**Background**
Hospitals, rehabilitation clinics and equipment hirers need a bed-top continuous passive motion machine for one leg. After knee surgery it bends and straightens the patient's leg slowly for hours, with no effort from the patient. We sell such equipment from a catalogue and expect to build 300 a year.

**Goals**
- Take a leg of up to 20 kg, with thigh and lower leg each from 300 to 500 mm.
- Move the knee between straight and 120 degrees, at up to 2.5 degrees a second with the knee at a right angle.
- Hold the foot at several angles, from 25 degrees toes up to 50 degrees toes down, and be able to exercise the ankle too.
- Withstand a spasm of 420 N at the ball of the foot, and then reverse.
- Let the patient stop it by hand. Hold the leg at every stop and when the mains fail.

**Constraints**
- Mains 220 V, 50 Hz, 50 W at most; IEC 60601-1.
- It lies on a mattress beside the other leg: at most 400 mm wide over frame and knobs.
- It stores in a ward cupboard: at most 1,050 mm long when closed.
- At most 22 kg, and one carer can move it.
- It is wiped with disinfectant between patients, and what touches the skin comes off for washing.
- Parts and labour at most 1,500 euros; tooling at most 15,000 euros in all.
- We are a small medical equipment firm with a machine shop, a fabrication shop and an assembly room. Nearby suppliers offer casting, moulding, forming, printing, sheet and tube work, plating, upholstery and electronics.

---

**What the leg asks of the drive**

The leg weighs 20 × 9.81 = 196 N. Drawing the ankle toward the hip lifts the knee, and for long legs the pull is greatest just off straight. I estimate 410 N for a 450 + 450 mm leg and 650 N at the longest setting, both to be tested. A spasm adds 420 N, so the drive must give 650 + 420 = 1,070 N.

A motor at the knee is the obvious alternative. A 420 N push across a 500 mm lower leg asks 210 N m there, and the gearbox would ride on the moving frame. I put the motor in a fixed housing under the lower leg and move only the ankle. A carriage carries two upright struts, which hold the ankle end of a hinged cradle. The hip end hinges on a pull-out frame lying on the bed.

**Getting off a straight knee**

With hip, knee and ankle in line, no pull would bend the leg. I set the hip hinge 74 mm below the thigh tubes and the knee hinge 12 mm below, so the knee stands 62 mm proud. At a 336 mm thigh that is atan(62/336) = 10 degrees off dead centre. A rubber buffer in each knee also pushes over the last 9 degrees: up to about 400 N each at 21 mm radius, or 17 N m together.

**Stroke against stored length**

The carriage travels 451.5 mm. That gives 120 degrees to a leg of 336 + 365 mm, but 110 to one of 450 + 450. A 500 + 500 mm leg would need about 570 mm of travel for 120 degrees, and the closed machine would grow from 945 to about 1,065 mm, over the limit. The shorter stroke drawn here gives long legs less bend than the brief asks. Before the housing's mould is ordered it must grow to those 570 mm, and the hip frame must slide in about 25 mm further, to bring short legs to 120 degrees too and the closed length to 1,065 - 25 = 1,040 mm. The housing's nose must come down a few millimetres for that, or the first thigh hoop of a short, straight leg can touch it. The model still lacks all three changes. Rails, screw, base tubes, console and wiring have to be laid out anew for them, with the rails' far end (570 - 451.5) × tan(4.6 degrees) = 9.5 mm higher.

**Screw, motor and brake**

A gearmotor of 1.1 N m at 250 rpm turns a 16 × 5 ball screw. At 85% efficiency it gives 1.1 × 2π × 0.85 / 0.005 = 1,175 N. A trapezoidal screw of the same lead at about 40% would give only 553 N, and a larger motor would break the 50 W limit. Speed is 250/60 × 5 = 21 mm/s.

A ball screw runs back under load, so a spring-applied brake sits on the worm: 0.25 N m × 12 × 2π / 0.005 = 3.77 kN. Two angular contact bearings at the motor end take the thrust; the tail bearing floats.

The motor's current limit allows 1,450 N when bending. This acts about 186 mm above the screw, a moment of 270 N m. Two MGN12 rails carry it on four blocks 48 mm apart: 270 / (2 × 0.048) = 2.8 kN a block, against a static rating of 5.9 kN. Each 18 × 5 mm strut sees about 380 MPa where its keyway ends, so the struts are tempered 42CrMo4. They are keyed to the carriage through milled stubs, with no weld in that path. Straightening is limited to 550 N, because the cradle may then run onto its knee stops.

**A cradle that fits many legs**

Each side of thigh and calf is a 12 mm rod and a 16 mm tube meeting in a 20 mm sleeve. The rod slides into the tube, so a short link still gives 300 mm of adjustment at the thigh and 330 mm at the calf. Star knobs clamp by friction and enter index holes at the longer settings; stop screws in milled tracks end the travel.

The hip frame slides 536 mm in the base tubes. Its 12 mm arms are the hardest-worked steel. I estimate 64 N m in each at stall: 64 / 0.170 cm³ = 377 MPa in the plain rod and about 455 at an index hole, past the yield of S355. They are 42CrMo4, tempered after bending to yield at about 850 MPa. Arms of 16 mm would be three times as stiff, but about 1.1 kg heavier, with larger tubes and collars. The flex stays open until the mattress test.

**Holding the foot, or letting it move**

The spasm puts 420 × 0.135 = 57 N m on the ankle. Two bolts at 16 mm radius take 1.8 kN each, and their 4 mm points see 141 MPa in shear. They enter holes for -30, 0, 20, 40 and 60 degrees. For ankle exercise the bolts are drawn and two ball plungers tie the foot to the struts, so the moving calf works the ankle without a second motor. The balls should ride out at about 10 N m.

**Making 300 a year**

The tooling limit decides the cover. An injection mould for a 771 mm housing would exceed it, so the shell is vacuum formed in 3 mm ABS over one mould, with 3 degrees of draft, and routed. Chassis, panel, hoops and foot bracket are laser cut and bent. Hubs and collars are turned; carriage and bearing plates are milled. Rods and tubes are standard stock, bent or sawn. Pads are cut foam with bonded covers and sewn edges, on hook tape so they peel off for washing. Screw, guides, gearmotor, bearings, sensors, knobs and wheels are bought.

**Stopping safely, and the wiring**

A potted medical supply feeds 24 V to the drive board. A stop relay holds itself through both limit switches, the patient's switch and a watchdog. If any opens, the motor is cut off and the brake closes; only the start key restarts it. A draw-wire sensor reads the carriage and a Hall sensor reads the far knee; the controller stops if they disagree.

The knee lead is clipped along the far thigh, with slack on the bed. The patient's lead is 2.8 m long. Chassis and panel are earthed. Unlike plugs separate the leads that would do harm if swapped.

**Assembly and service**

The rails, screw and motor form one unit, built on the bench and screwed to the chassis. Shell, panel, base frame, hip frame and wheel frame follow, then struts, thigh, calf, foot and padding. Six screws free the panel. A plugged hatch in the floor gives access for grease. Lifting the shell is slower: the base frame's screws and both strut studs must come out too.

**Check against the brief**

- Leg of 20 kg: drive force not yet shown. 1,175 N against 1,070 N leaves under a tenth, and the leg's share is an estimate, to be tested. Above 1,175 - 420 = 755 N the hinges must sit further off dead centre.
- Leg lengths: met, thigh 265 to 565 mm and calf 260 to 590 mm, against 300 to 500.
- Knee to 120 degrees: missed for many legs. It reaches about 118 at 300 + 300 mm, 115 at 400 + 400, 110 at 450 + 450 and 105 at 500 + 500.
- Speed: met, about 3.1 degrees a second at a right angle for the longest leg in the brief, against 2.5.
- Foot angles: met, -30 to 60 degrees in five settings, against -25 to 50. Ankle exercise: to be tested.
- Spasm of 420 N: strength met on paper, as at stall a base tube sees 268 MPa of its 355 and an arm's index hole 455 of 850; reversal to be tested.
- Hand stop and holding without mains: provided for; to be tested.
- Power: about 48 W at full speed, close to the limit; to be measured. Creeping off a straight knee the motor can take 2.7 A, so there the controller must halve its voltage: 12 × 2.7 = 32 W instead of 65.
- IEC 60601-1: to be tested. The motor bridge may run too hot in a warm room and must be measured first; if it does, the drive board needs a heat sink.
- Width: met, about 340 mm over the base frame's star knobs, against 400.
- Closed length: met as drawn, about 945 mm from hip rings to wheels. The longer stroke leaves only 1,050 - 1,040 = 10 mm to spare, to be checked once it is drawn.
- Mass: met as drawn, about 19 kg against 22; the longer stroke's share must be added. Wheels and a grip let one carer move it.
- Wiping and washing: washing is met; wiping isn't shown until the ABS, acrylic and paint are tried with the ward's disinfectant. Gaskets and a film seal the panel, and pads, boot, straps and hip apron peel off. The apron holds on a strip of hook tape round its tube, because a glued one could only be wiped. The knee hinges have no seals, so they must not be soaked.
- Cost and tooling: not costed; they must be priced against 1,500 and 15,000 euros. The formed shell, cut sheet, stock tube and bought drive parts serve them.

The main weakness is flex. As a 20 kg leg leaves straight, I expect the housing's hip-end feet to lift about 2.5 mm at 450 + 450 mm and 5 mm at 500 + 500, then settle. That needs a test on a real mattress. If the leg rocks, the arms must grow to 16 mm.

design.py (build123d, millimetres) builds the pieces and their assembly, and ends with product, the parts list, where each made piece names the folder of its shop programs. Part 1 of 4:

FILE: design.py
"""Continuous passive motion machine for the leg. x runs from the hip to the console."""
import functools
import math

from build123d import *


def sin(degrees):
    return math.sin(math.radians(degrees))


def cos(degrees):
    return math.cos(math.radians(degrees))


def tan(degrees):
    return math.tan(math.radians(degrees))


# ---- Axes and pose
HIP_AT = (-97, 21.5)
HIP_ANGLE, KNEE_ANGLE, ANKLE_ANGLE = 45, 51.5, 0
HIP_RANGE, KNEE_RANGE, ANKLE_RANGE = (10, 120), (0, 120), (-30, 60)
THIGH_L, CALF_L = 336, 365
THIGH_RANGE, CALF_RANGE = (265, 565), (260, 590)
HIP_DROP, KNEE_DROP = 74, 12  # both hinges lie under the thigh tubes, so a straight knee is 10 degrees short of dead centre
THIGH_Y, CALF_Y = 95, 114
STRUT_L, STRUT_LEAN = 173.5, 6
RAIL_SLOPE = 4.6
SIDES = (-1, 1)

# ---- Stock and fits
STEEL, STRONG_STEEL, ALLOY_STEEL = "mild steel S235", "structural steel S355", "alloy steel 42CrMo4"
SHEET, LIGHT_SHEET = "steel DC01", "aluminium 5052-H32"
FREE_STAINLESS, ALUMINIUM, ACETAL = "stainless steel 303", "aluminium 6061-T6", "acetal (POM)"
ROD_D, ROD_BEND_R = 12, 18
TUBE_D, TUBE_WALL = 16, 1.8
SLIDE_PLAY, SOCKET_PLAY, KEY_PLAY, PRESS, LEAD_IN = 0.2, 0.1, 0.04, 0.09, 0.5
PITCH = {3: 0.5, 4: 0.7, 5: 0.8, 6: 1, 8: 1.25, 10: 1, 12: 1, 16: 1}  # M10, M12 and M16 are fine threads
CLEARANCE = {3: 3.4, 4: 4.5, 5: 5.5, 6: 6.6, 8: 9}
CLINCH_HOLE = {3: 4.2, 4: 5.4, 6: 8.7}
STANDOFF_D = 4.2

# ---- Shell
SHELL_X, SHELL_W, SHELL_Z = (2, 773), 214, 9
WALL, DRAFT, RIM_GAP = 3, 3, 0.5
NOSE_R, EDGE_R = 28, 10
DECK_Z, DECK_SLOPE = 85, 4.2
PANEL_AT, PANEL_SLOPE = (585, 163), 5.4
CONSOLE_L, CONSOLE_W, CONSOLE_R = 166, 172, 5
CHEEK = [(-104, -66), (-74, -30), (-50, -2), (-30, 0), (0, 0)]  # the console's front at its sides
SCOOP = [(-104, -55), (-44, -46), (-22, -48), (-24, 0), (0, 0)]  # and in the middle, where the heel passes and it blends into the deck
SLOT_U, SLOT_W = (60, 526), 20
OPENING_X, OPENING_W, OPENING_R = (5, 149), 150, 4
GASKET_W, GASKET_T, GASKET_FITTED = 4.5, 1.5, 1  # in a rebate round the opening
SHELL_SCREW_X, SHELL_SCREW_H = [50 + 215 * k for k in range(4)], 11
GLAND_AT, FUSE_AT = [(-35, 36), (60, 50)], [(12, 68), (36, 68)]  # y and height on the end wall
GLAND_HOLE, KNEE_GLAND_AT = 12.2, (640, 85)  # x and height on the far wall, for the knee sensor's lead
LIP_L, LIP_T, LIP_SLIT = 530, 1, 0.6  # two lips close each slot, and the stub of the strut parts them as it runs
LIP_ROOT, LIP_RAKE, LIP_FOOT = 12.5, 2.5, (7, 2)  # each swings inward from a root behind the wall, beside its glued foot

# ---- Chassis and base frame
CHASSIS_T, CHASSIS_BEND_R, FLANGE_H, FLANGE_X = 2, 2, 22, (32, 748)
TONGUE_X, TONGUE_W, TONGUE_R = (6, 769), 198, 6
FLOOR_Z = SHELL_Z + CHASSIS_T
VENT_X, VENT_Y, VENT_SIZE = [634 + 11 * k for k in range(7)], (-62, -32, -2), (4, 22)
HATCH_X, HATCH_D = 400, 50  # screw, nut and rails are greased through it
BASE_Y, BASE_Z = 130, HIP_AT[1]
BASE_ENDS = (20, 760)
COLLAR_D, COLLAR_BORE, COLLAR_L, COLLAR_SOCKET, COLLAR_KNOB, KNOB_LEAN = 25, 12.3, 60, 15, 18, 40
BASE_TUBE_L = BASE_ENDS[1] - BASE_ENDS[0] - 2 * (COLLAR_L - COLLAR_SOCKET)
BAR_X, BAR_W, BAR_T, BAR_SCREW_Y, FOOT_Y = (55, 725), 25, 4, 80, 108
MIDDLE_FOOT_Y = 36  # under the motor plate
PULL_ARM_L, ARM_TAP = 680, 14
WHEEL_ARM_X, WHEEL_ARM_RISE, WHEEL_X = (645, 790), 29, 850
WHEEL_Z = BASE_Z + (WHEEL_X - WHEEL_ARM_X[1]) * tan(WHEEL_ARM_RISE)
WHEEL_D, WHEEL_W, WHEEL_HUB_D, WHEEL_Y = 64, 24, 40, 82
SET_RING_D, SET_RING_W, WHEEL_PLAY = 22, 12, 0.3  # DIN 705 A12
GRIP_D, GRIP_WALL, GRIP_L = 24, 4.2, 114

# ---- Drive, in the rail's frame: u along the slots, w square to them
SCREW_W, SCREW_D, SCREW_LEAD = -16, 16, 5
PLATE_T, PLATE_W, PLATE_TOP, PLATE_CORNER = 20, 124, 2, 5
HIP_PLATE_U, MOTOR_PLATE_U = 10, 586
PLATE_SCREW_Y, PLATE_TAP = 55, 13
GUIDE_Y, BEAM_T, BEAM_TOP, BEAM_LIFT, BEAM_SEAT, SEAT_RELIEF = 44, 12, -26, 1, 3, 6
BEAM_TENON = (11, 4)  # width and length; the width is milled from the beam's +y face, so the rolled plate's thickness doesn't count
SEAT_Y, SEAT_W = [s * GUIDE_Y + (BEAM_T - BEAM_TENON[0]) / 2 for s in SIDES], BEAM_TENON[0] + SOCKET_PLAY
BEAM_U = (HIP_PLATE_U + PLATE_T - BEAM_SEAT, MOTOR_PLATE_U + BEAM_SEAT)
BEAM_SCREW_W, BEAM_TAP, COUNTERSINK_D = {1: (-36,), -1: (-54, -78)}, 15, 13.5  # in the hip plate and in the motor plate
BEAM_WINDOWS, BEAM_CHORDS, BEAM_POST = [175 + 55 * k for k in range(8)], (13, 7), 8
GUIDE_U, GUIDE_L, GUIDE_SIZE, GUIDE_PITCH, GUIDE_SINK, GUIDE_TAP = 33, 550, (12, 8), 25, (6, 4.5), 7  # MGN12 rail
GUIDE_HOLES = [GUIDE_U + GUIDE_PITCH * (k + 0.5) for k in range(GUIDE_L // GUIDE_PITCH)]
GUIDE_SCREWS = GUIDE_HOLES[1::2]
BLOCK_U, BLOCK_SIZE, BLOCK_H, BLOCK_PITCH, BLOCK_TAP, BLOCK_SINK = (-10, 38), (45.4, 27, 10), 13, 20, 3.5, (6.5, 9)  # MGN12H
BLOCK_HOLES = [(a * BLOCK_PITCH / 2, b * BLOCK_PITCH / 2) for a in SIDES for b in SIDES]
BLOCK_SCREWS = [(u + a, s * GUIDE_Y + b) for s in SIDES for u in BLOCK_U for a, b in BLOCK_HOLES]
WINDOW_AT, WINDOW_SIZE, WINDOW_R = -68, (48, 22), 8
BEARING_BORE, BEARING_D, BEARING_W, BEARING_RELIEF = 10, 26, 8, 22  # 6000 at the tail, two 7000A for the thrust
TAIL_SEAT_D, TAIL_FLOAT = BEARING_D + 0.03, 1.5  # the tail bearing slides in its seat
TAIL_SEAT_L = BEARING_W + 1 + TAIL_FLOAT
RETAINER_T, RETAINER_SCREW_Y, MOUNT_TAP = 4, 20, 9
SPACER_D, SPACER_L = 14, 9
SENSOR_SIZE, SENSOR_Y, SENSOR_FOOT, WIRE_W = 31, -12, 3, 17  # the draw-wire sensor stands on the motor plate
SENSOR_HOLES, EYE_U, EYE_TAP = [(5, -33), (15, -33)], -22, 7
SWITCH_HOLES, SWITCH_T, SWITCH_TAP = [(13.2, 16), (2.9, 38.2)], 10.3, 7  # a D3V microswitch; from the plate's inner face, and y
CARRIAGE_U, CARRIAGE_W, CARRIAGE_Y = (-33.5, 61.5), (-36, 15), 87  # its ends are the last stops, against the plates
WEB_U, LEG_Y, LEG_R, LEG_FOOT, WING_W = 6, (26, 60), 11, BEAM_TOP + BLOCK_H, 42
LEVER_ROOM = (5.5, 3)  # a rebate across each end for the limit switch's lever, and the height of its floor
NUT_D, NUT_L, NUT_FLANGE, NUT_FLATS, NUT_PCD = 28, 32, (48, 10), 40, 38  # SFU1605
NUT_HOLES = [(NUT_PCD / 2 * cos(a), NUT_PCD / 2 * sin(a)) for a in (45, 135, 225, 315)]
TENON, STUB_R, STUB_BORE, CRANK_T, CRANK_L, CRANK_R = (30, 15), 3, 8.5, 6, 34, 7
TENON_PLAY, TENON_BAND = (0.16, 0.08), 0.02  # the long flats key the strut's angle, and are held within this band; the ends only need room
STUB_TENON = [size - play for size, play in zip(TENON, TENON_PLAY)]
NECK_H, NECK_FLANK_R, NECK_TIP_R = 14, 13, 4
KEYWAY_W, KEYWAY_DEPTH, KEY_H = 7, 2.5, 2.3
POCKET_DEPTH, POCKET_R, STUD_TAP, NUT_TAP = 12, 2.5, 13, 12
SCREW_END_D, SCREW_END_U, COUPLING_U, COUPLING_D, COUPLING_L = 8, 637, 625, 25, 32
BRACKET_T, BRACKET_H, BRACKET_Y, BRACKET_FOOT, BRACKET_W = 2.5, 60, 33, 58, (-44, 10)
BRACKET_HOLES = [(s * 48, w) for s in SIDES for w in (-5, -36)]
MOTOR_HOLES = [(s * 19, SCREW_W + w) for s in SIDES for w in (-17, 17)]
MOUNT_D, MOUNT_L, SHAFT_HOLE = 15, 10, 16
MOTOR_U = MOTOR_PLATE_U + PLATE_T + BRACKET_H + MOUNT_L

# ---- Cradle
HINGE_D, HINGE_WALL, HINGE_L = 22, 3, 220
HINGE_BUSH = (17, 22, 22, 1.5)
RING_D, RING_T, RING_Y = 2 * HIP_AT[1], 5, 83  # the hip end stands on the bed with two rings
KINK_U, KINK_ANGLES, THIGH_ROD_U, ROD_FOOT = 48, (83, 38), 286, 8.8
SLEEVE_D, SLEEVE_WALL, SLEEVE_L = 20, 1.5, 162
THIGH_SLEEVE_U, CALF_SLEEVE_U = 99, 97
CLAMP_D = {ROD_D: 26, TUBE_D: 29}  # by what slides in it
CLAMP_L, CLAMP_SOCKET, CLAMP_KNOB, CLAMP_FLAT = 32, 8, 13, 12.5
THIGH_TUBE_U, CALF_TUBE_U, CALF_ROD_U = (-186, -8), (-205, -9), (14, 281)  # ends, from the hub that holds them
END_THREAD, SOCKET_MOUTH = 18, 8
# The travel of each slide from where it stands. A stop screw in the collar runs in a track under the slider and ends it both ways.
PULL_OUT, THIGH_SLEEVES, CALF_SLEEVES = (-30, 506), (KINK_U + 7 - THIGH_SLEEVE_U, 154), (-66, 155)
THIGH_LENGTH = [end - THIGH_L - taken for end, taken in zip(THIGH_RANGE, THIGH_SLEEVES)]
CALF_LENGTH = [end - CALF_L - taken for end, taken in zip(CALF_RANGE, CALF_SLEEVES)]
TRACK_W, TRACK_DEPTH, CLAMP_STOP, COLLAR_STOP, SPOT_FACE_D, SPOT_FACE_RISE = 4, 1.2, 19, 10, 7, 5
INDEX_D, INDEX_PITCH, INDEX_DEPTH, DOG_POINT = 4, 15, 1.6, (3.8, 1.5)  # at the longer settings the star knobs' tips go into holes
HOOP_T, HOOP_W, HOOP_BEND_R, HOOP_WALL = 3, 16, 3, 16.4
HOOP_CRANK = 9.5  # each belly is set toward the middle of its pad, so the hoops pass each other at the shortest setting
KNEE_D, KNEE_INNER_Y, THIGH_DISC_T, CALF_DISC_T = 60, 81, 24, 26
THIGH_DISC_BEVEL, CALF_DISC_BEVEL = (5, 4), (10, 9.5)
KNEE_BUSH = (14, 14, 24, 1)
KNEE_PIN_D, KNEE_PIN_L, KNEE_PIN_HEAD, KNEE_PIN_THREAD = 10, 20, (16, 7), 13  # shoulder screw ISO 7379
KNEE_BORE, KNEE_TAP, KNEE_HEAD_ROOM, KNEE_WASHER_T = KNEE_PIN_D + 0.15, 15, 21, 2
KNEE_PIN_SEAT = KNEE_PIN_L - KNEE_BUSH[3] - KNEE_BUSH[1] - KNEE_WASHER_T - 2 * SOCKET_PLAY  # screwed home, it leaves the hinge its end float
STOP_D, STOP_L, STOP_R, STOP_ANGLE, STOP_HOLE, GROOVE_W, GROOVE_DEPTH = 6, 24, 21, 35, 14, 6.4, 9.5
BUFFER_SIZE, BUFFER_CORNER, BUFFER_SEAT, BUFFER_SQUEEZE = (15, 9, 6), 1.5, 1, 3.4  # the stop pin squeezes it as the knee comes straight
BUFFER_AT, BUFFER_POCKET, BUFFER_POCKET_R = (20.4, 27), (15.2, 11, 6.5), 2.5  # its axis is tangent at this radius and angle
KNEE_OVERRUN = 20  # the groove runs on past full bend, so the drive never levers the frame against the pin
STOP_SEAT_D = STOP_D - 0.03
SET_SCREW_Z, SET_SCREW_SINK = 6, 10
PLUG_D, PLUG_T = 37, 1.5
KNEE_SENSOR_T, KNEE_SENSOR_GRIP, KNEE_SENSOR_TAP, KNEE_LEAD_ANGLE = 8, 4.5, 7, 240  # it sits in the far knee, under the plug
KNEE_SENSOR_HOLES, LEAD_CLIP_AT = [(0, s * 14.5) for s in SIDES], (7.5, 2.3)
CALF_DISC_Y = KNEE_INNER_Y + THIGH_DISC_T + KNEE_BUSH[3] + SOCKET_PLAY
ANKLE_D, ANKLE_T, ANKLE_BEVEL = 50, 26, 2.5
ANKLE_Y = CALF_Y - ANKLE_T / 2
JOURNAL_D, JOURNAL_L, ROD_ROOM = 42, 6.5, 21.5
PIVOT_D, PIVOT_L, PIVOT_HEAD, PIVOT_THREAD, PIVOT_SEAT, PIVOT_TAP = 8, 4, (13, 3.1), 9, 0.8, 11.3  # shoulder screw DIN 923 M6
PIVOT_CORE = 16  # the tap's core hole opens fully into the room for the calf rod
ANKLE_BUSH = (45, 5, 50, 0.9)
STRUT_HEAD_Y = ANKLE_Y - ANKLE_BUSH[3] - SOCKET_PLAY
THIGH_SOCKET = KNEE_D / 2 + THIGH_TUBE_U[1] + 0.5
CALF_SOCKET = KNEE_D / 2 - CALF_ROD_U[0] + 0.5
ANKLE_SOCKET = ANKLE_D / 2 + CALF_TUBE_U[1] + 1
LOCK_R, LOCK_ANGLE = 16, 245
ANKLE_STEPS, LOCK_HOLE, LOCK_POINT, LOCK_BOLT_L, LOCK_THREAD = (-30, 0, 20, 40, 60), 4.1, (4, 3.25), 50, 14
ANKLE_STOP_AT, ANKLE_STOP_HEAD, ANKLE_STOP_SLOT, ANKLE_STOP_TAP = (14, 65), 5.6, 6, 7.5
LOCK_KNOB_BASE, LOCK_KNOB_NECK, LOCK_KNOB_HEAD, LOCK_KNOB_TAP = (32, 6), (17, 19.5), (27, 14), 16  # diameter and length of each
KNOB_PLUG_D = 21
STRUT_W, STRUT_T, STRUT_Y, STRUT_HEAD_D, STRUT_EYE_D = 18, 5, 112, 54, 22
JOGGLE_START, JOGGLE_ANGLE, JOGGLE_R = 36, 45, 10
LUG_R, LUG_ANGLE, LUG_D = 37, 227, 16
MODE_HEAD, MODE_HEAD_BEVEL, MODE_SEAT_D, MODE_PLAY, MODE_DIMPLE = (15, 7), 1.2, 8, 0.05, (5, 3)  # a stud in each strut's lug, with a hole for the mode screw's ball
MODE_ANGLE, MODE_LUG_D, MODE_BUSH, MODE_BUSH_HEAD = 237.5, 22, (13, 16), 15.5  # on the foot bracket
MODE_THREAD, MODE_BALL, MODE_PARKED = 10, (6, 2), 3  # the ball's diameter and stroke, and how far the screw is backed off
EAR_T, EAR_BEND_R = 3, 6
EAR_Y = ANKLE_Y - JOURNAL_L
SOLE_U, SOLE_T, FOOT_PLATE_T, FOOT_SCREW_Y = 24, 7, 5, 28
SOLE_N, SOLE_W, HEEL_R, BALL_N, TOE_W, TOE_R = (-52, 200), 96, 32, 135, 62, 27
TAPE_T = 1  # hook tape, which holds on the looped backs of the padding
FOOT_PLATE_U = SOLE_U + SOLE_T + TAPE_T
FOOT_BACK_U = FOOT_PLATE_U + FOOT_PLATE_T

# ---- Padding
PAD_T, PAD_BEND_R = 8, 16
PAD_DEPTH = 30  # under the sleeves; a short leg's hoops clear the shell's nose when it is straight, and each other at full bend
COVER_T, BINDING_T, BINDING_W, BINDING_SEAM = 1, 0.8, 6, 0.5
HOOP_TAPE, WIDE_TAPE, STRAP_TAPE, SOLE_TAPES_N = (14, 56), (70, 30), (26, 16), (-24, 130)
THIGH_PAD_SPANS = [(66, 318), (59, 298), (59, 298), (59, 298), (59, 298), (72, 318)]
HIP_FLAP_T, HIP_FLAP_GAP, HIP_FLAP_U, HIP_FLAP_STARTS = 3, 0.5, 59, (44, 40, 30, 15, 48)
CALF_PAD_SPANS = [(104, 240), (104, 252), (111, 252), (108, 252), (70, 252), (76, 240)]
BAND_T, BAND_U, BAND_BEND_R, BAND_SKEW, BAND_DROP = 4, (132, 228), 8, 17, 23
THIGH_FLAP, CALF_FLAP = [(104, 118), (-113, 49)], [(62, 38), (-132, 36)]
PATCH_SIZE, PATCH_T = (54, 155), 1
TONGUE_T, TONGUE = 5, [(205, 8), (352, 14), (388, 60), (320, 72), (205, 62)]
APRON_W, APRON_SLOPE, APRON_U = 164, 26, (HIP_FLAP_U, 18)
APRON_R = HINGE_D / 2 + TAPE_T  # it lies on hook tape round the hinge tube
APRON_SEAM_L, APRON_SEAM_AT = 44, (24, 30)  # two taped seams run up its slope; from the hinge tube's tangent, and y
BOOT_T, BOOT_TOP, BOOT_EDGE = 4, 158, [(14, 156), (-4, 138), (-34, 80), (-52, 38), (-96, 6), (-72, -12)]
ARCH_N, ARCH_RISE = (12, 96), 33  # a bound seam curves round the arch of the foot
STRAP_T, STRAP_W, TOE_STRAP_N, STRAPS_AT = 2, 30, 120, [(-43, 72, 16), (-70, 36, 24)]
TOE_STRAP_RISE, INSTEP_RISE = 29, 12

# ---- Panel and electrics
PANEL_L, PANEL_T, PANEL_BEND_R, PANEL_SKIRT, PANEL_PLAY = 156, 1.5, 3, (33.5, 10.5), 0.3
PANEL_SCREWS, PANEL_HOLE, PANEL_PILOT = [(10, -25.5), (75, -16), (140, -7.3)], 3.2, 2.3
BOSS_L, BOSS_T, BOSS_EDGES, BOSS_BEVEL = 14, 4, (-8, 3.8), 1.5  # its edges from the screw
OVERLAY_T, EMBOSS_D, EMBOSS_H = 0.3, 10, 0.6
LCD_AT, LCD_WINDOW, LCD_BOARD, LCD_PITCH = (29, -10), (24, 99), (44, 122), (37, 115)  # a large 16 x 2 module
LCD_HOLES = [(LCD_AT[0] + a * LCD_PITCH[0] / 2, LCD_AT[1] + b * LCD_PITCH[1] / 2) for a in SIDES for b in SIDES]
LENS_T, LENS_LAP = 1, 2.5
KEYS_AT, KEY_D = [(62, 29 - 27 * k) for k in range(4)] + [(101, 29), (101, -52)], 9
POTS_AT, POT_HOLE = [(68, 64), (118, 64)], 7.2
ROCKER_AT, ROCKER_CUT, ROCKER_SEAL = (133, -54), (22, 28), (29, 35, 0.8)
PANEL_EARTH_AT, EARTH_AT, LUG_T = (138, 8), [(752, 18), (752, 0)], 0.8  # the cord's earth has a stud of its own
BUZZER_AT, SOUND_HOLE = (106, -19), 3
BOARD_T, PANEL_STANDOFF, FLOOR_STANDOFF = 1.6, 12, 10
CONTROL_BOARD = ((54, 116), (-67, 45))
CONTROL_HOLES = [(59, -62), (59, -11.5), (59, 40), (111, -62), (111, 40)]
CONTROL_SOCKETS = {"link": (90, -42), "display": (76, -12.75), "speed": (76, 38), "force": (90, 38), "knee": (90, 24)}
DRIVE_BOARD = ((618, 740), (-94, -36))
DRIVE_HOLES = [(x, y) for x in (623, 735) for y in (-89, -41)]  # they and the sockets lie clear of the motor
DRIVE_SOCKETS = {"link": (624, -65), "bent": (635, -86), "straight": (644, -86), "position": (653, -85),
                 "supply": (668, -85), "motor": (684, -85), "brake": (700, -86), "patient": (734, -65)}
XH_PITCH, VH_PITCH, VH_WAYS = 2.5, 3.96, {"supply": 3, "motor": 2}  # JST headers; leads that would do harm if swapped differ in their series or number of ways
SUPPLY_AT, SUPPLY_SIZE, SUPPLY_PITCH, SUPPLY_FOOT = (693, 46), (109, 52, 33.5), (98, 33), 4  # MPM-90-24ST
SUPPLY_HOLES = [(SUPPLY_AT[0] + a * SUPPLY_PITCH[0] / 2, SUPPLY_AT[1] + b * SUPPLY_PITCH[1] / 2) for a in SIDES for b in SIDES]
CLIP_X, CLIP_Y = (120, 280, 440), -88
HAND_SWITCH_AT, HAND_SWITCH_TURN = (784, -163), -82
HANK_AT, HANK_SIZE, HANK_PITCH = (778, -15, 37), (49, 29), 3.2  # the spare lead of the patient's switch hangs behind the end wall

# ---- Frames of the links
HIP = Pos(HIP_AT[0], 0, HIP_AT[1]) * Rot(0, -HIP_ANGLE, 0)
THIGH = HIP * Pos(0, 0, HIP_DROP)
KNEE = THIGH * Pos(THIGH_L, 0, -KNEE_DROP)
CALF = KNEE * Rot(0, KNEE_ANGLE, 0)
ANKLE = CALF * Pos(CALF_L, 0, 0)
FOOT = ANKLE * Rot(0, ANKLE_ANGLE, 0)
STRUT = Pos(ANKLE.position) * Rot(0, STRUT_LEAN, 0)
AXLE = (STRUT * Pos(0, 0, -STRUT_L)).position
RAIL_Z, AXLE_U = AXLE.Z - AXLE.X * tan(RAIL_SLOPE), AXLE.X / cos(RAIL_SLOPE)
RAIL = Pos(0, 0, RAIL_Z) * Rot(0, -RAIL_SLOPE, 0)
CARRIAGE = RAIL * Pos(AXLE_U, 0, 0)
STUB_SLANT = STRUT_LEAN + RAIL_SLOPE
DECK = Pos(0, 0, DECK_Z) * Rot(0, -DECK_SLOPE, 0)
PANEL = Pos(PANEL_AT[0], 0, PANEL_AT[1]) * Rot(0, PANEL_SLOPE, 0)
FORWARD, BACKWARD, DOWN = Rot(0, 90, 0), Rot(0, -90, 0), Rot(180, 0, 0)
ON_FLOOR = (Align.CENTER, Align.CENTER, Align.MIN)
HANGING = (Align.CENTER, Align.CENTER, Align.MAX)


def outward(side, y):
    """A place y from the middle plane whose z points away from it; its own y points up on the near side and down on the far one."""
    return Pos(0, side * y, 0) * Rot(-90 * side, 0, 0)


def on_side_wall(side, x, height):
    return Pos(x, side * SHELL_W / 2, SHELL_Z) * Rot(side * DRAFT, 0, 0) * Pos(0, 0, height) * outward(side, 0)


def on_slot(side):
    return on_side_wall(side, 0, RAIL_Z - SHELL_Z) * Rot(0, 0, -side * RAIL_SLOPE) * Pos(sum(SLOT_U) / 2, 0, 0)


def on_end_wall(y, height):
    return Pos(SHELL_X[1], y, SHELL_Z) * Rot(0, -DRAFT, 0) * Pos(0, 0, height) * FORWARD


def on_console_side(side, x, z):
    """In the panel's frame."""
    return Pos(x, side * CONSOLE_W / 2, 0) * Rot(side * DRAFT, 0, 0) * Pos(0, 0, z) * outward(side, 0)


def floor_w(u):
    return (FLOOR_Z - RAIL_Z - u * sin(RAIL_SLOPE)) / cos(RAIL_SLOPE)


def under_plate(u):
    """The middle of the foot of the bearing plate that begins at u, on the chassis floor."""
    return Pos((RAIL * Pos(u + PLATE_T / 2, 0, floor_w(u + PLATE_T / 2))).position)


def polar(radius, angle, side=-1):
    return radius * cos(angle), -side * radius * sin(angle)


# ---- Features that several pieces share
def sink(d, depth, lead_in=0):
    """A flat-bottomed hole down from the current locations."""
    Cylinder(d / 2, depth, align=HANGING, mode=Mode.SUBTRACT)
    if lead_in:
        Cone(d / 2, d / 2 + lead_in, lead_in, align=HANGING, mode=Mode.SUBTRACT)


def core_depth(size, depth):
    return depth + 2 * PITCH[size]


def tapped(size, depth, core=0):
    """A blind tapped hole down from the current locations, with its core hole; core is that hole's depth where it runs further."""
    sink(size, depth)
    sink(round(size - PITCH[size], 1), core or core_depth(size, depth))


def break_edges(part, *levels, size=LEAD_IN):
    """Chamfers the round edges that lie at these heights."""
    chamfer([e for e in part.edges().filter_by(GeomType.CIRCLE) if any(abs(e.center().Z - z) < 1e-3 for z in levels)], size)


def legs(rows, middle_r):
    """Each flat of a folded sheet: the plane of its middle surface, its length, and the angle of the bend that follows."""
    corners = [Vector(0, y, z) for y, z, _, _ in rows]
    ways = [(b - a).normalized() for a, b in zip(corners, corners[1:])]
    turns = [0, *(a.get_signed_angle(b, Vector(1, 0, 0)) for a, b in zip(ways, ways[1:])), 0]
    for k, way in enumerate(ways):
        start = corners[k] + way * middle_r * tan(abs(turns[k]) / 2)
        end = corners[k + 1] - way * middle_r * tan(abs(turns[k + 1]) / 2)
        yield Plane(start, x_dir=(1, 0, 0), z_dir=Vector(1, 0, 0).cross(way)), (end - start).length, turns[k + 1]


def folded(rows, thickness, radius, tips=(0, 0), layer=None, border=0):
    """Sheet that is bent about X. Each row is a corner (y, z) of its middle surface and its span (x0, x1) there; tips rounds the two ends.
    layer gives only what lies between two heights over that surface, and border only a band along the edge, whose ends meet at the first tip."""
    middle_r, (low, high) = radius + thickness / 2, layer or (-thickness / 2, thickness / 2)
    with BuildPart() as sheet:
        for k, (plane, length, turn) in enumerate(legs(rows, middle_r)):
            (a0, a1), (b0, b1), rounds = rows[k][2:], rows[k + 1][2:], (tips[0] * (k == 0), tips[1] * (not turn))
            with BuildSketch(plane.offset(low)) as flat:
                for inset in (0, border)[:1 + bool(border)]:
                    start, end = inset * (k == 0), length - inset * (not turn)
                    with BuildSketch(mode=Mode.PRIVATE) as outline:
                        Polygon(*((x + (to - x) * y / length + side * inset, y) for x, to, side, y in (
                            (a0, b0, 1, start), (a1, b1, -1, start), (a1, b1, -1, end), (a0, b0, 1, end))), align=None)
                        for tip, r in zip((0, -1), rounds):
                            if r > inset:
                                fillet(outline.vertices().group_by(Axis.Y)[tip], r - inset)
                    add(outline.sketch, mode=Mode.SUBTRACT if inset else Mode.ADD)
                if border and k == 0:
                    with Locations(((a0 + a1) / 2, 0)):
                        Rectangle(BINDING_SEAM, 3 * border, mode=Mode.SUBTRACT)
            extrude(amount=high - low)
            if turn:
                end, inward = plane.origin + plane.y_dir * length, math.copysign(1, turn)
                with BuildSketch(Plane(end, x_dir=(1, 0, 0), z_dir=-plane.y_dir)):
                    with Locations(((b0 + b1) / 2, (low + high) / 2)):
                        Rectangle(b1 - b0, high - low)
                        if border:
                            Rectangle(b1 - b0 - 2 * border, thickness, mode=Mode.SUBTRACT)
                revolve(axis=Axis(end + plane.z_dir * inward * middle_r, (inward, 0, 0)), revolution_arc=abs(turn))
    return sheet.part


def both_halves(rows):
    """The rows of a symmetric section, from those of its -y half."""
    return [*rows, *((-y, *rest) for y, *rest in reversed(rows))]


def bent_rod(corners):
    with BuildPart() as rod:
        with BuildLine() as path:
            FilletPolyline(*corners, radius=ROD_BEND_R)
        with BuildSketch(Plane(corners[0], z_dir=Vector(corners[1]) - Vector(corners[0]))):
            Circle(ROD_D / 2)
        sweep(path=path.wire())
    return rod.part


def plain_tube(d, wall, length):
    with BuildPart() as tube:
        with BuildSketch():
            Circle(d / 2)
            Circle(d / 2 - wall, mode=Mode.SUBTRACT)
        extrude(amount=length)
    return tube.part


def flanged_bush(sizes, bore):
    """The flange hangs under z = 0, and the body is pressed in above it."""
    d, length, flange_d, flange_t = sizes
    with BuildPart() as bush:
        Cylinder((d + PRESS) / 2, length, align=ON_FLOOR)
        Cylinder(flange_d / 2, flange_t, align=HANGING)
        Hole(bore / 2)
        break_edges(bush, length, size=0.3)
    return bush.part


def track_ends(at, travel):
    """The centres of a track's round ends, for a stop screw that stands at this place along the slider."""
    play = (TRACK_W - 3) / 2
    return at + travel[0] + play, at + travel[1] - play


def track(place, ends):
    """Cut into the surface that place lies on, along its x."""
    with BuildSketch(Plane(place)) as slot:
        with Locations((sum(ends) / 2, 0)):
            SlotCenterToCenter(ends[1] - ends[0], TRACK_W)
    return slot.sketch


def index_holes(at, travel):
    """Their places along the slider, for a knob that stands at this place; the first is the longest setting."""
    return [at + out for out in range(travel[1], INDEX_D, -INDEX_PITCH)]


# ---- Housing
def ramp_point(t, y):
    dip = cos(90 * min(abs(2 * y / CONSOLE_W), 1) ** 2) ** 2
    poles = [Vector(a + (c - a) * dip, y, b + (d - b) * dip) for (a, b), (c, d) in zip(CHEEK, SCOOP)]
    return sum((p * (math.comb(4, k) * t ** k * (1 - t) ** (4 - k)) for k, p in enumerate(poles)), Vector())


def console_section(y, inset):
    points = []
    for t in (k / 10 for k in range(10)):
        p = ramp_point(t, y)
        normal = (ramp_point(t + 0.001, y) - p).cross(ramp_point(t, y + 0.01) - p).normalized()
        points.append(p - Vector(normal.X, 0, normal.Z) * (inset / (1 - normal.Y ** 2)))
    points.append(Vector(0, y, -inset))
    ramp = Edge.make_spline(points, tangents=[points[1] - points[0], Vector(1, 0, 0)])
    rest = [points[-1], (CONSOLE_L - inset, y, -inset), (CONSOLE_L - inset + 12, y, -75), (points[0].X, y, -75), points[0]]
    return Face(Wire([ramp, *(Edge.make_line(a, b) for a, b in zip(rest, rest[1:]))]))


@functools.cache
def housing_body(inset, floor=SHELL_Z + RIM_GAP):
    """The wedge with its console as one solid, inset from the outer skin."""
    x0, x1 = SHELL_X
    grow = (SHELL_Z - floor) * tan(DRAFT) - inset / cos(DRAFT)
    with BuildPart() as console:
        loft([console_section(y, inset) for y in range(-96, 97, 12)])
        for side in SIDES:
            split(bisect_by=Plane(on_console_side(side, 0, 0)).offset(-inset), keep=Keep.BOTTOM)
        fillet([e for e in console.edges() if e.center().Z > -55 and (abs(e.center().Y) > 50 or e.center().X > 100)], CONSOLE_R - inset)
    with BuildPart() as body:
        with BuildSketch(Plane.XY.offset(floor)):
            with Locations(((x0 + x1) / 2, 0)):
                Rectangle(x1 - x0 + 2 * grow, SHELL_W + 2 * grow)
        extrude(amount=PANEL_AT[1], taper=DRAFT)
        split(bisect_by=Plane(DECK).offset(-inset), keep=Keep.BOTTOM)
        fillet(body.edges().filter_by(Axis.Y).filter_by(lambda e: e.center().Z > floor + 1).sort_by(Axis.X)[0], NOSE_R - inset)
        fillet([e for e in body.edges() if e.center().Z > floor + 1 and (abs(e.center().Y) > 50 or e.center().X > x1 - 30)], EDGE_R - inset)
        add(PANEL * Pos(0, 0, -PANEL_PLAY) * console.part)
    return body.part


def slot_outline():
    with BuildSketch(Plane(RAIL * outward(-1, 0))) as slot:
        with Locations((sum(SLOT_U) / 2, 0)):
            SlotCenterToCenter(SLOT_U[1] - SLOT_U[0], SLOT_W)
    return slot.sketch


def panel_opening(grow=0):
    with BuildSketch() as opening:
        with Locations((sum(OPENING_X) / 2, 0)):
            RectangleRounded(OPENING_X[1] - OPENING_X[0] + 2 * grow, OPENING_W + 2 * grow, OPENING_R + grow)
    return opening.sketch


WALL_FITTINGS = [*(on_end_wall(*at) for at in GLAND_AT + FUSE_AT), on_side_wall(1, *KNEE_GLAND_AT)]


def make_shell():
    outside, room, slot = housing_body(0), housing_body(WALL, 0), slot_outline()
    opening, rebate = PANEL * panel_opening(), PANEL * panel_opening(GASKET_W)
    with BuildPart() as shell:
        add(outside)
        add(room, mode=Mode.SUBTRACT)
        extrude(slot, amount=SHELL_W, both=True, mode=Mode.SUBTRACT)
        extrude(opening, amount=-WALL - 1, mode=Mode.SUBTRACT)
        extrude(rebate, amount=-GASKET_FITTED, mode=Mode.SUBTRACT)
        with Locations(*(on_side_wall(side, x, SHELL_SCREW_H) for side in SIDES for x in SHELL_SCREW_X)):
            Hole(CLEARANCE[4] / 2, WALL + 1)
        with Locations(*(PANEL * on_console_side(side, *at) for side in SIDES for at in PANEL_SCREWS)):
            Hole(PANEL_PILOT / 2, WALL + 1)
        with Locations(*WALL_FITTINGS):
            Hole(GLAND_HOLE / 2, WALL + 1)
    return shell.part


def make_panel_gasket():
    """Closed-cell foam; the panel squeezes it by a third."""
    outside, inside = panel_opening(GASKET_W - 0.2), panel_opening()
    with BuildPart() as gasket:
        extrude(outside, amount=GASKET_T)
        extrude(inside, amount=GASKET_T, mode=Mode.SUBTRACT)
    return gasket.part


def make_screw_boss():
    """Glued behind the console's wall, it gives a panel screw its length of thread"""
    low, high = BOSS_EDGES
    with BuildPart() as boss:
        with BuildSketch(Plane.YZ):
            Polygon((low, 0), (low, -BOSS_T), (high, -BOSS_T), (high, -BOSS_BEVEL), (high - BOSS_BEVEL, 0), align=None)
        extrude(amount=BOSS_L / 2, both=True)
        Hole(PANEL_PILOT / 2)
    return boss.part


LIP_SECTION = [(LIP_ROOT + LIP_FOOT[0], 0), (LIP_ROOT, 0), (LIP_SLIT / 2, -LIP_RAKE), (LIP_SLIT / 2, -LIP_RAKE - LIP_T), (LIP_ROOT, -LIP_T),
               (LIP_ROOT + LIP_FOOT[1] - LIP_T, -LIP_FOOT[1]), (LIP_ROOT + LIP_FOOT[0], -LIP_FOOT[1])]


def make_slot_lip():
    """An extruded strip, y from the slot's middle. The stub swings it 11 inward, and the carriage runs 12 behind the wall."""
    with BuildPart() as lip:
        with BuildSketch(Plane.YZ):
            Polygon(*LIP_SECTION, align=None)
        extrude(amount=LIP_L / 2, both=True)
    return lip.part


def make_chassis():
    """The floor of the housing"""
    y = SHELL_W / 2 - (WALL + CHASSIS_T / 2) / cos(DRAFT)
    half = [(-y + FLANGE_H * tan(DRAFT), SHELL_Z + FLANGE_H, *FLANGE_X), (-y + CHASSIS_T / 2 * tan(DRAFT), SHELL_Z + CHASSIS_T / 2, *FLANGE_X)]
    tray = folded(both_halves(half), CHASSIS_T, CHASSIS_BEND_R, (4, 4))
    with BuildPart() as chassis:
        add(tray)
        with BuildSketch(Plane.XY.offset(SHELL_Z)):
            with Locations((sum(TONGUE_X) / 2, 0)):
                RectangleRounded(TONGUE_X[1] - TONGUE_X[0], TONGUE_W, TONGUE_R)
        extrude(amount=CHASSIS_T)
        with BuildSketch(Plane.XY.offset(SHELL_Z)):
            with Locations(*((x, y) for x in VENT_X for y in VENT_Y)):
                SlotOverall(VENT_SIZE[1], VENT_SIZE[0], rotation=90)
            with Locations(*((under_plate(u).position.X, s * PLATE_SCREW_Y) for u in (HIP_PLATE_U, MOTOR_PLATE_U) for s in SIDES)):
                Circle(CLEARANCE[6] / 2)
            with Locations(*((x, s * BAR_SCREW_Y) for x in BAR_X for s in SIDES)):
                Circle(CLINCH_HOLE[6] / 2)
            with Locations(*SUPPLY_HOLES):
                Circle(CLINCH_HOLE[3] / 2)
            with Locations((HATCH_X, 0)):
                Circle(HATCH_D / 2)
            with Locations(*DRIVE_HOLES):
                Circle(STANDOFF_D / 2)
            with Locations(*EARTH_AT):
                Circle(2)
        extrude(amount=CHASSIS_T, mode=Mode.SUBTRACT)
        with Locations(*(on_side_wall(side, x, SHELL_SCREW_H) for side in SIDES for x in SHELL_SCREW_X)):
            Hole(CLINCH_HOLE[4] / 2, 2 * WALL)
    return chassis.part


# ---- Base frame, pull-out and wheel frame
def make_cross_bar():
    with BuildPart() as bar:
        with BuildSketch():
            RectangleRounded(BAR_W, 2 * BASE_Y + 6, 2)
            with Locations(*((0, s * BAR_SCREW_Y) for s in SIDES)):
                Circle(CLEARANCE[6] / 2, mode=Mode.SUBTRACT)
        extrude(amount=BAR_T)
    return bar.part


def make_base_tube():
    return plain_tube(TUBE_D, TUBE_WALL, BASE_TUBE_L)


def on_stop_seat(z, slider_d):
    return Pos(-slider_d / 2 - SPOT_FACE_RISE, 0, z) * BACKWARD


def stop_seat(z, slider_d):
    """The spot face sets how far the stop screw reaches into the track."""
    with Locations(on_stop_seat(z, slider_d)):
        Cylinder(SPOT_FACE_D / 2, SPOT_FACE_RISE, align=ON_FLOOR, mode=Mode.SUBTRACT)
        sink(3, SPOT_FACE_RISE + 1)


def make_base_collar():
    with BuildPart() as collar:
        Cylinder(COLLAR_D / 2, COLLAR_L, align=ON_FLOOR)
        Hole(COLLAR_BORE / 2)
        with Locations((0, 0, COLLAR_L)):
            sink(TUBE_D + SOCKET_PLAY, COLLAR_SOCKET)
        break_edges(collar, 0, COLLAR_L)
        with Locations(Pos(COLLAR_D / 2, 0, COLLAR_KNOB) * FORWARD):
            sink(6, COLLAR_D / 2)
        stop_seat(COLLAR_STOP, ROD_D)
    return collar.part


PULL_TRACK = track_ends(BASE_ENDS[0] + COLLAR_STOP - HIP_AT[0], PULL_OUT)


def pull_arm_path(side):
    return [(PULL_ARM_L, 0, 0), (0, 0, 0), (0, -side * BASE_Y, 0)]


def pull_arm_holes(side):
    return [Rot(-side * KNOB_LEAN, 0, 0) * Pos(x, 0, ROD_D / 2) for x in index_holes(BASE_ENDS[0] + COLLAR_KNOB - HIP_AT[0], PULL_OUT)]


def wheel_arm_path(side):
    top = (WHEEL_X - WHEEL_ARM_X[1], 0, WHEEL_Z - BASE_Z)
    return [(WHEEL_ARM_X[0] - WHEEL_ARM_X[1], 0, 0), (0, 0, 0), top, (top[0], -side * BASE_Y, top[2])]


def tapped_arm(path):
    """Two arms meet in the middle on an M6 stud, once the hinge or the wheels are threaded on."""
    rod = bent_rod(path)
    with BuildPart() as arm:
        add(rod)
        with Locations(Plane(path[-1], z_dir=Vector(path[-1]) - Vector(path[-2]))):
            tapped(6, ARM_TAP)
    return arm.part


def pull_arm(side):
    blank, groove = tapped_arm(pull_arm_path(side)), track(Rot(180 - side * KNOB_LEAN, 0, 0) * Pos(0, 0, ROD_D / 2), PULL_TRACK)
    with BuildPart() as arm:
        add(blank)
        extrude(groove, amount=-TRACK_DEPTH, mode=Mode.SUBTRACT)
        with Locations(*pull_arm_holes(side)):
            sink(INDEX_D, INDEX_DEPTH)
    return arm.part


def make_pull_out_arm():
    return pull_arm(-1)


def make_far_pull_out_arm():
    return pull_arm(1)


def make_near_wheel_arm():
    return tapped_arm(wheel_arm_path(-1))


def make_far_wheel_arm():
    return tapped_arm(wheel_arm_path(1))


def make_grip_core():
    """Spans the joint of the wheel arms when the machine is carried by its grip"""
    return plain_tube(TUBE_D, TUBE_WALL, GRIP_L)


def make_grip():
    return plain_tube(GRIP_D, GRIP_WALL, GRIP_L)


# ---- Drive
def beam_ties(inner):
    """The screws that draw the beams into a plate, from its outer face."""
    return [Pos(PLATE_T * (inner < 0), s * GUIDE_Y, w) * Rot(0, -90 * inner, 0) for s in SIDES for w in BEAM_SCREW_W[inner]]


def bearing_plate(u, inner):
    """In the rail's frame, from x = 0 to PLATE_T; inner is 1 if the carriage lies toward +x."""
    foot = Pos(-u, 0, 0) * RAIL.inverse() * under_plate(u)
    face = PLATE_T * (inner > 0)
    with BuildPart() as plate:
        with BuildSketch(Plane.YZ) as outline:
            with Locations((0, PLATE_TOP)):
                Rectangle(PLATE_W, PLATE_TOP - foot.position.Z + 2, align=(Align.CENTER, Align.MAX))
            fillet(outline.vertices().group_by(Axis.Y)[-1], PLATE_CORNER)
        extrude(amount=PLATE_T)
        split(bisect_by=Plane(foot))
        with BuildSketch(Plane.YZ.offset(face)):  # each beam stands up against the end of its seat
            with Locations(*((y, BEAM_TOP) for y in SEAT_Y)):
                Rectangle(SEAT_W, -foot.position.Z, align=(Align.CENTER, Align.MAX))
                with GridLocations(SEAT_W, 0, 2, 1):
                    Circle(SEAT_RELIEF / 2)
        extrude(amount=-inner * BEAM_SEAT, mode=Mode.SUBTRACT)
        with BuildSketch(Plane.YZ.offset(face)):  # the seats' lead-in
            with Locations(*((y, BEAM_TOP + LEAD_IN) for y in SEAT_Y)):
                Rectangle(SEAT_W + 2 * LEAD_IN, -foot.position.Z, align=(Align.CENTER, Align.MAX))
        extrude(amount=LEAD_IN, dir=(-inner, 0, 0), taper=45, mode=Mode.SUBTRACT)
        with Locations(*beam_ties(inner)):
            CounterSinkHole(CLEARANCE[6] / 2, COUNTERSINK_D / 2, PLATE_T, 90)
        with Locations(Pos(PLATE_T, 0, SCREW_W) * FORWARD):
            sink(BEARING_RELIEF, PLATE_T)
        with Locations(*(foot * Pos(0, s * PLATE_SCREW_Y, 0) * DOWN for s in SIDES)):
            tapped(6, PLATE_TAP)
        with Locations(*((face - inner * back, -inner * y, PLATE_TOP) for back, y in SWITCH_HOLES)):
            tapped(3, SWITCH_TAP)
    return plate.part


def make_hip_plate():
    blank = bearing_plate(HIP_PLATE_U, 1)
    with BuildPart() as plate:
        add(blank)
        with Locations(Pos(PLATE_T, 0, SCREW_W) * FORWARD):
            sink(TAIL_SEAT_D, TAIL_SEAT_L, LEAD_IN)
    return plate.part


def make_motor_plate():
    blank = bearing_plate(MOTOR_PLATE_U, -1)
    with BuildPart() as plate:
        add(blank)
        with Locations(Pos(PLATE_T, 0, SCREW_W) * FORWARD):
            sink(BEARING_D, 2 * BEARING_W, LEAD_IN)  # the pair that takes the thrust
        with Locations(*(Pos(PLATE_T, s * RETAINER_SCREW_Y, SCREW_W) * FORWARD for s in SIDES)):
            tapped(5, MOUNT_TAP)
        with Locations(*(Pos(PLATE_T, y, w) * FORWARD for y, w in BRACKET_HOLES)):
            tapped(5, MOUNT_TAP)
        with Locations(*((*at, PLATE_TOP) for at in SENSOR_HOLES)):
            tapped(3, SWITCH_TAP)
        with BuildSketch(Plane.YZ):
            with Locations((0, WINDOW_AT)):
                RectangleRounded(*WINDOW_SIZE, WINDOW_R)  # lightens it
        extrude(amount=PLATE_T, mode=Mode.SUBTRACT)
    return plate.part


def beam_blank(stock=0):
    """A wedge that follows the floor, in the rail's frame; stock is left on its top and ends for the mill."""
    u0, u1 = BEAM_U[0] - stock, BEAM_U[1] + stock
    with BuildPart() as beam:
        with BuildSketch(Plane.XZ):
            Polygon((u0, floor_w(u0) + BEAM_LIFT), (u1, floor_w(u1) + BEAM_LIFT), (u1, BEAM_TOP + stock), (u0, BEAM_TOP + stock), align=None)
            for start, end in zip(BEAM_WINDOWS, BEAM_WINDOWS[1:]):
                with BuildSketch(mode=Mode.PRIVATE) as window:
                    top, sides = BEAM_TOP - BEAM_CHORDS[0], (start + BEAM_POST / 2, end - BEAM_POST / 2)
                    Polygon(*((u, floor_w(u) + BEAM_LIFT + BEAM_CHORDS[1]) for u in sides), (sides[1], top), (sides[0], top), align=None)
                    fillet(window.vertices(), 4)
                add(window.sketch, mode=Mode.SUBTRACT)
        extrude(amount=BEAM_T / 2, both=True)
    return beam.part


BEAM_END_HOLES = [Pos(u, 0, w) * Rot(0, -90 * inner, 0) for u, inner in zip(BEAM_U, (1, -1)) for w in BEAM_SCREW_W[inner]]


def make_rail_beam():
    blank = beam_blank()
    with BuildPart() as beam:
        add(blank)
        with Locations(*((u, -BEAM_T / 2, BEAM_TOP) for u in BEAM_U)):
            Box(2 * BEAM_TENON[1], 2 * (BEAM_T - BEAM_TENON[0]), -floor_w(BEAM_U[1]), align=HANGING, mode=Mode.SUBTRACT)
        with Locations(*((u, 0, BEAM_TOP) for u in GUIDE_SCREWS)):
            tapped(3, GUIDE_TAP)
        with Locations(*BEAM_END_HOLES):
            tapped(6, BEAM_TAP)
    return beam.part

def carriage_plan():
    u0, u1 = CARRIAGE_U
    with BuildSketch() as plan:
        with Locations(((u0 + u1) / 2, 0)):
            Rectangle(u1 - u0, 2 * LEG_Y[1])
        Rectangle(WING_W, 2 * CARRIAGE_Y)
        fillet([v for v in plan.vertices() if abs(v.X) < WING_W / 2 + 1 and abs(v.Y) < CARRIAGE_Y - 1], LEG_R)
        with Locations((WEB_U, 0)):
            Rectangle(u1 - u0, 2 * LEG_Y[0], align=(Align.MIN, Align.CENTER), mode=Mode.SUBTRACT)
    return plan.sketch


def stub_seat(side):
    """On the floor of the carriage's pocket: z points outward, and y up the strut."""
    return Rot(0, STUB_SLANT, 0) * outward(side, CARRIAGE_Y - POCKET_DEPTH) * Rot(0, 0, 90 * (side + 1))


def make_carriage():
    (u0, u1), (w0, w1), plan = CARRIAGE_U, CARRIAGE_W, carriage_plan()
    with BuildPart() as carriage:
        extrude(Pos(0, 0, w0) * plan, amount=w1 - w0)
        for side in SIDES:
            for y, w in ((LEG_Y[1], LEG_FOOT), (CARRIAGE_Y, -w1)):  # the blocks' seat, and the wing's underside
                with Locations(((u0 + u1) / 2, side * (LEG_Y[0] + y) / 2, w)):
                    Box(u1 - u0, y - LEG_Y[0], w1 - w0, align=HANGING, mode=Mode.SUBTRACT)
        with Locations(*((u, 0, LEVER_ROOM[1]) for u in CARRIAGE_U)):
            Box(2 * LEVER_ROOM[0], 2 * CARRIAGE_Y, w1, align=ON_FLOOR, mode=Mode.SUBTRACT)
        with Locations(Pos(WEB_U, 0, SCREW_W) * FORWARD):
            sink(NUT_D + SOCKET_PLAY, WEB_U - u0, LEAD_IN)
        with Locations(*(Pos(WEB_U, y, SCREW_W + w) * FORWARD for y, w in NUT_HOLES)):
            tapped(5, NUT_TAP)
        with Locations(*((*at, w1) for at in BLOCK_SCREWS)):
            CounterBoreHole(CLEARANCE[3] / 2, BLOCK_SINK[0] / 2, w1 - LEG_FOOT - BLOCK_SINK[1])
        with Locations((EYE_U, SENSOR_Y, w1)):
            tapped(4, EYE_TAP)
        with BuildSketch(*(Plane(stub_seat(s)) for s in SIDES)):
            RectangleRounded(*TENON, POCKET_R)  # keys the strut's angle
        extrude(amount=POCKET_DEPTH, mode=Mode.SUBTRACT)
        chamfer([e for wing in (carriage.faces().sort_by(Axis.Y)[k] for k in (0, -1)) for e in wing.inner_wires()[0].edges()], LEAD_IN)
        with Locations(*(stub_seat(s) for s in SIDES)):
            tapped(8, STUD_TAP)
    return carriage.part


def make_retainer():
    with BuildPart() as retainer:
        with BuildSketch():
            Circle(BEARING_D / 2 + 4)
            SlotCenterToCenter(2 * RETAINER_SCREW_Y, 15, rotation=90)
            Circle(BEARING_RELIEF / 2, mode=Mode.SUBTRACT)
            with Locations(*((0, s * RETAINER_SCREW_Y) for s in SIDES)):
                Circle(CLEARANCE[5] / 2, mode=Mode.SUBTRACT)
        extrude(amount=RETAINER_T)
    return retainer.part


def make_spacer():
    with BuildPart() as spacer:
        Cylinder(SPACER_D / 2, SPACER_L, align=ON_FLOOR)
        Hole((BEARING_BORE + SOCKET_PLAY) / 2)
        break_edges(spacer, 0, SPACER_L, size=0.3)
    return spacer.part


def make_motor_bracket():
    """x is the rail's w, and z runs from the motor plate toward the motor."""
    low, high = BRACKET_T / 2, BRACKET_H - BRACKET_T / 2
    hat = folded(both_halves([(-BRACKET_FOOT, low, *BRACKET_W), (-BRACKET_Y, low, *BRACKET_W), (-BRACKET_Y, high, *BRACKET_W)]), BRACKET_T, BRACKET_T, (4, 4))
    with BuildPart() as bracket:
        add(hat)
        with Locations(*((w, y) for y, w in BRACKET_HOLES)):
            Hole(CLEARANCE[5] / 2)
        with Locations(*((w, y) for y, w in MOTOR_HOLES)):
            Hole(CLEARANCE[4] / 2)
        with Locations((SCREW_W, 0)):
            Hole(SHAFT_HOLE / 2)
    return bracket.part


# ---- Struts and ankle
STUB_L = STRUT_Y - CARRIAGE_Y + POCKET_DEPTH


def crank_outline():
    with BuildSketch() as crank:
        Circle(STRUT_EYE_D / 2)
        Rectangle(STRUT_W, CRANK_L, align=(Align.CENTER, Align.MIN))
        fillet([v for v in crank.vertices() if v.Y > 1], CRANK_R)
    return crank.sketch


def neck_outline():
    """A lens with round tips, which parts the lips either way and has no edge to rub them."""
    with BuildSketch() as neck:
        for s, mode in zip(SIDES, (Mode.ADD, Mode.INTERSECT)):
            with Locations((0, s * (NECK_FLANK_R - NECK_H / 2))):
                Circle(NECK_FLANK_R, mode=mode)
        fillet([v for v in neck.vertices() if abs(v.Y) < 1e-3], NECK_TIP_R)
    return neck.sketch


def make_strut_stub():
    """Its tenon stands in the carriage's pocket and its neck runs in the slot. Behind the strut a crank carries the key, so no weld bears the drive"""
    crank, neck = crank_outline(), neck_outline()
    with BuildPart() as stub:
        with BuildSketch():
            RectangleRounded(*STUB_TENON, STUB_R)
        extrude(amount=POCKET_DEPTH)
        extrude(neck, amount=STUB_L - CRANK_T)
        extrude(Pos(0, 0, STUB_L - CRANK_T) * crank, amount=CRANK_T + KEY_H)
        with Locations(*((s * (KEYWAY_W - KEY_PLAY + STRUT_W) / 2, 0, STUB_L) for s in SIDES)):
            Box(STRUT_W, 3 * CRANK_L, KEY_H, align=ON_FLOOR, mode=Mode.SUBTRACT)
        Hole(STUB_BORE / 2)
    return stub.part


def strut_blank(side):
    """Hangs from the ankle's axis. Its lug carries the seat by which it takes the foot along in ankle exercise."""
    inner, outer = STRUT_HEAD_Y - STRUT_T / 2, STRUT_Y + STRUT_T / 2
    upper = -JOGGLE_START - (JOGGLE_R + STRUT_T / 2) * tan(JOGGLE_ANGLE / 2)
    lower = upper - (outer - inner) / tan(JOGGLE_ANGLE)
    corners = [(inner, STRUT_HEAD_D), (inner, upper), (outer, lower), (outer, -STRUT_L - STRUT_EYE_D)]
    blank = folded([(side * y, z, -STRUT_HEAD_D, STRUT_HEAD_D) for y, z in corners], STRUT_T, JOGGLE_R)
    with BuildPart() as bar:
        add(blank)
        with BuildSketch(Plane.XZ):
            Circle(STRUT_HEAD_D / 2)
            Rectangle(STRUT_W, STRUT_L, align=(Align.CENTER, Align.MAX))
            SlotCenterPoint(polar(LUG_R / 2, LUG_ANGLE), polar(LUG_R, LUG_ANGLE), LUG_D)
            with Locations((0, -STRUT_L)):
                Circle(STRUT_EYE_D / 2)
                Circle(CLEARANCE[8] / 2, mode=Mode.SUBTRACT)
            Circle(ANKLE_BUSH[0] / 2, mode=Mode.SUBTRACT)
            with Locations(polar(LUG_R, LUG_ANGLE)):
                Circle(MODE_SEAT_D / 2, mode=Mode.SUBTRACT)
        extrude(amount=2 * STRUT_Y, both=True, mode=Mode.INTERSECT)
    return bar.part


KEYWAY_ENDS = (-STRUT_L - STRUT_EYE_D, CRANK_L - STRUT_L + 0.5)


def strut(side):
    blank = strut_blank(side)
    with BuildPart() as bar:
        add(blank)
        with BuildSketch(Plane.XZ.offset(-side * STRUT_Y)):
            with Locations((0, sum(KEYWAY_ENDS) / 2)):
                SlotCenterToCenter(KEYWAY_ENDS[1] - KEYWAY_ENDS[0], KEYWAY_W, rotation=90)
        extrude(amount=-side * KEYWAY_DEPTH, mode=Mode.SUBTRACT)
    return bar.part


def make_near_strut():
    return strut(-1)


def make_far_strut():
    return strut(1)


def make_mode_seat():
    """z = 0 is the strut's outer face."""
    with BuildPart() as seat:
        Cylinder(MODE_HEAD[0] / 2, MODE_HEAD[1], align=ON_FLOOR)
        break_edges(seat, MODE_HEAD[1], size=MODE_HEAD_BEVEL)
        Cylinder((MODE_SEAT_D - MODE_PLAY) / 2, STRUT_T, align=HANGING)
        break_edges(seat, -STRUT_T, size=0.3)
        with Locations(Pos(0, 0, -STRUT_T) * DOWN):
            sink(*MODE_DIMPLE)
    return seat.part


def make_mode_bush():
    """Its sunk head lies flush in the ear's outer face, z = 0, and takes the ball's thrust"""
    (d, length), head = MODE_BUSH, MODE_BUSH_HEAD - MODE_PLAY
    with BuildPart() as bush:
        Cylinder((d - MODE_PLAY) / 2, length, align=HANGING)
        break_edges(bush, -length, size=0.3)
        Cone((d - MODE_PLAY) / 2, head / 2, (MODE_BUSH_HEAD - d) / 2, align=HANGING)
        Hole(MODE_THREAD / 2)
    return bush.part


def make_ankle_bush():
    return flanged_bush(ANKLE_BUSH, JOURNAL_D + SLIDE_PLAY)


def ankle_hub(side):
    with BuildPart() as hub:
        Cylinder(ANKLE_D / 2, ANKLE_T, align=ON_FLOOR)
        break_edges(hub, ANKLE_T, size=ANKLE_BEVEL)
        Cylinder(JOURNAL_D / 2, JOURNAL_L, align=HANGING)  # the strut swings on it
        break_edges(hub, -JOURNAL_L)
        with Locations(Pos(0, 0, -JOURNAL_L) * DOWN):
            sink(PIVOT_D, PIVOT_SEAT)  # the foot bracket turns on a shoulder screw
            tapped(6, PIVOT_TAP, PIVOT_CORE)
        with Locations(Pos(*polar(*ANKLE_STOP_AT, side), -JOURNAL_L) * DOWN):
            tapped(3, ANKLE_STOP_TAP)
        with Locations(Pos(-ANKLE_D / 2, 0, ANKLE_T / 2) * BACKWARD):
            tapped(TUBE_D, ANKLE_SOCKET)
            sink(ROD_D + 0.5, ANKLE_D / 2 + ROD_ROOM)  # room for the calf rod at the shortest setting
        with Locations((*polar(LOCK_R, LOCK_ANGLE, side), ANKLE_T)):
            sink(6, ANKLE_T + JOURNAL_L)
            sink(CLEARANCE[6], ANKLE_T + JOURNAL_L - LOCK_THREAD)
    return hub.part


def make_near_ankle_hub():
    return ankle_hub(-1)


def make_far_ankle_hub():
    return ankle_hub(1)


LOCK_KNOB_L = LOCK_KNOB_BASE[1] + LOCK_KNOB_NECK[1] + LOCK_KNOB_HEAD[1]


def make_ankle_knob():
    """It screws the ankle bolt's point into a hole of the foot bracket."""
    with BuildPart() as knob:
        height = 0
        for d, length in (LOCK_KNOB_BASE, LOCK_KNOB_NECK, LOCK_KNOB_HEAD):
            with Locations((0, 0, height)):
                Cylinder(d / 2, length, align=ON_FLOOR)
            height += length
        break_edges(knob, 0, height, size=1.5)
        with Locations(DOWN):
            tapped(6, LOCK_KNOB_TAP)
        with Locations((0, 0, LOCK_KNOB_L)):
            sink(KNOB_PLUG_D + SLIDE_PLAY, PLUG_T)
    return knob.part


MODE_HOLES = [outward(s, EAR_Y) * Pos(*polar(LUG_R, MODE_ANGLE, s)) for s in SIDES]


def bracket_blank():
    y, u = EAR_Y - EAR_T / 2, FOOT_BACK_U + EAR_T / 2
    blank = folded(both_halves([(-y, -ANKLE_D, -ANKLE_D, ANKLE_D), (-y, u, -ANKLE_D, ANKLE_D)]), EAR_T, EAR_BEND_R)
    lug = polar(LUG_R, MODE_ANGLE)
    (stop_r, stop_angle), play = ANKLE_STOP_AT, math.degrees((ANKLE_STOP_SLOT - ANKLE_STOP_HEAD) / 2 / ANKLE_STOP_AT[0])
    with BuildPart() as bracket:
        add(FORWARD * blank)
        with BuildSketch(Plane.XZ):
            Circle(ANKLE_D / 2)
            Rectangle(ANKLE_D, ANKLE_D, align=(Align.MIN, Align.CENTER))
            SlotCenterPoint((lug[0] / 2, lug[1] / 2), lug, MODE_LUG_D)
            Circle((PIVOT_D + SOCKET_PLAY) / 2, mode=Mode.SUBTRACT)
            with Locations(*(polar(LOCK_R, LOCK_ANGLE + step) for step in ANKLE_STEPS)):
                Circle(LOCK_HOLE / 2, mode=Mode.SUBTRACT)
            with Locations(lug):
                Circle(MODE_BUSH[0] / 2, mode=Mode.SUBTRACT)
            with BuildLine(mode=Mode.PRIVATE) as arc:
                CenterArc((0, 0), stop_r, stop_angle + ANKLE_RANGE[0] + play, ANKLE_RANGE[1] - ANKLE_RANGE[0] - 2 * play)
            SlotArc(arc.edge(), ANKLE_STOP_SLOT, mode=Mode.SUBTRACT)
        extrude(amount=EAR_Y + 1, both=True, mode=Mode.INTERSECT)
        with Locations(*(Pos(u, s * FOOT_SCREW_Y, 0) * FORWARD for s in SIDES)):
            Hole(CLEARANCE[6] / 2, EAR_T)
    return bracket.part


def make_foot_bracket():
    """A U behind the sole. Its ears have a hole for each setting, and the ends of their arc slots stop the ankle."""
    blank = bracket_blank()
    with BuildPart() as bracket:
        add(blank)
        with Locations(*MODE_HOLES):
            CounterSinkHole(MODE_BUSH[0] / 2, MODE_BUSH_HEAD / 2, EAR_T, 90)
    return bracket.part
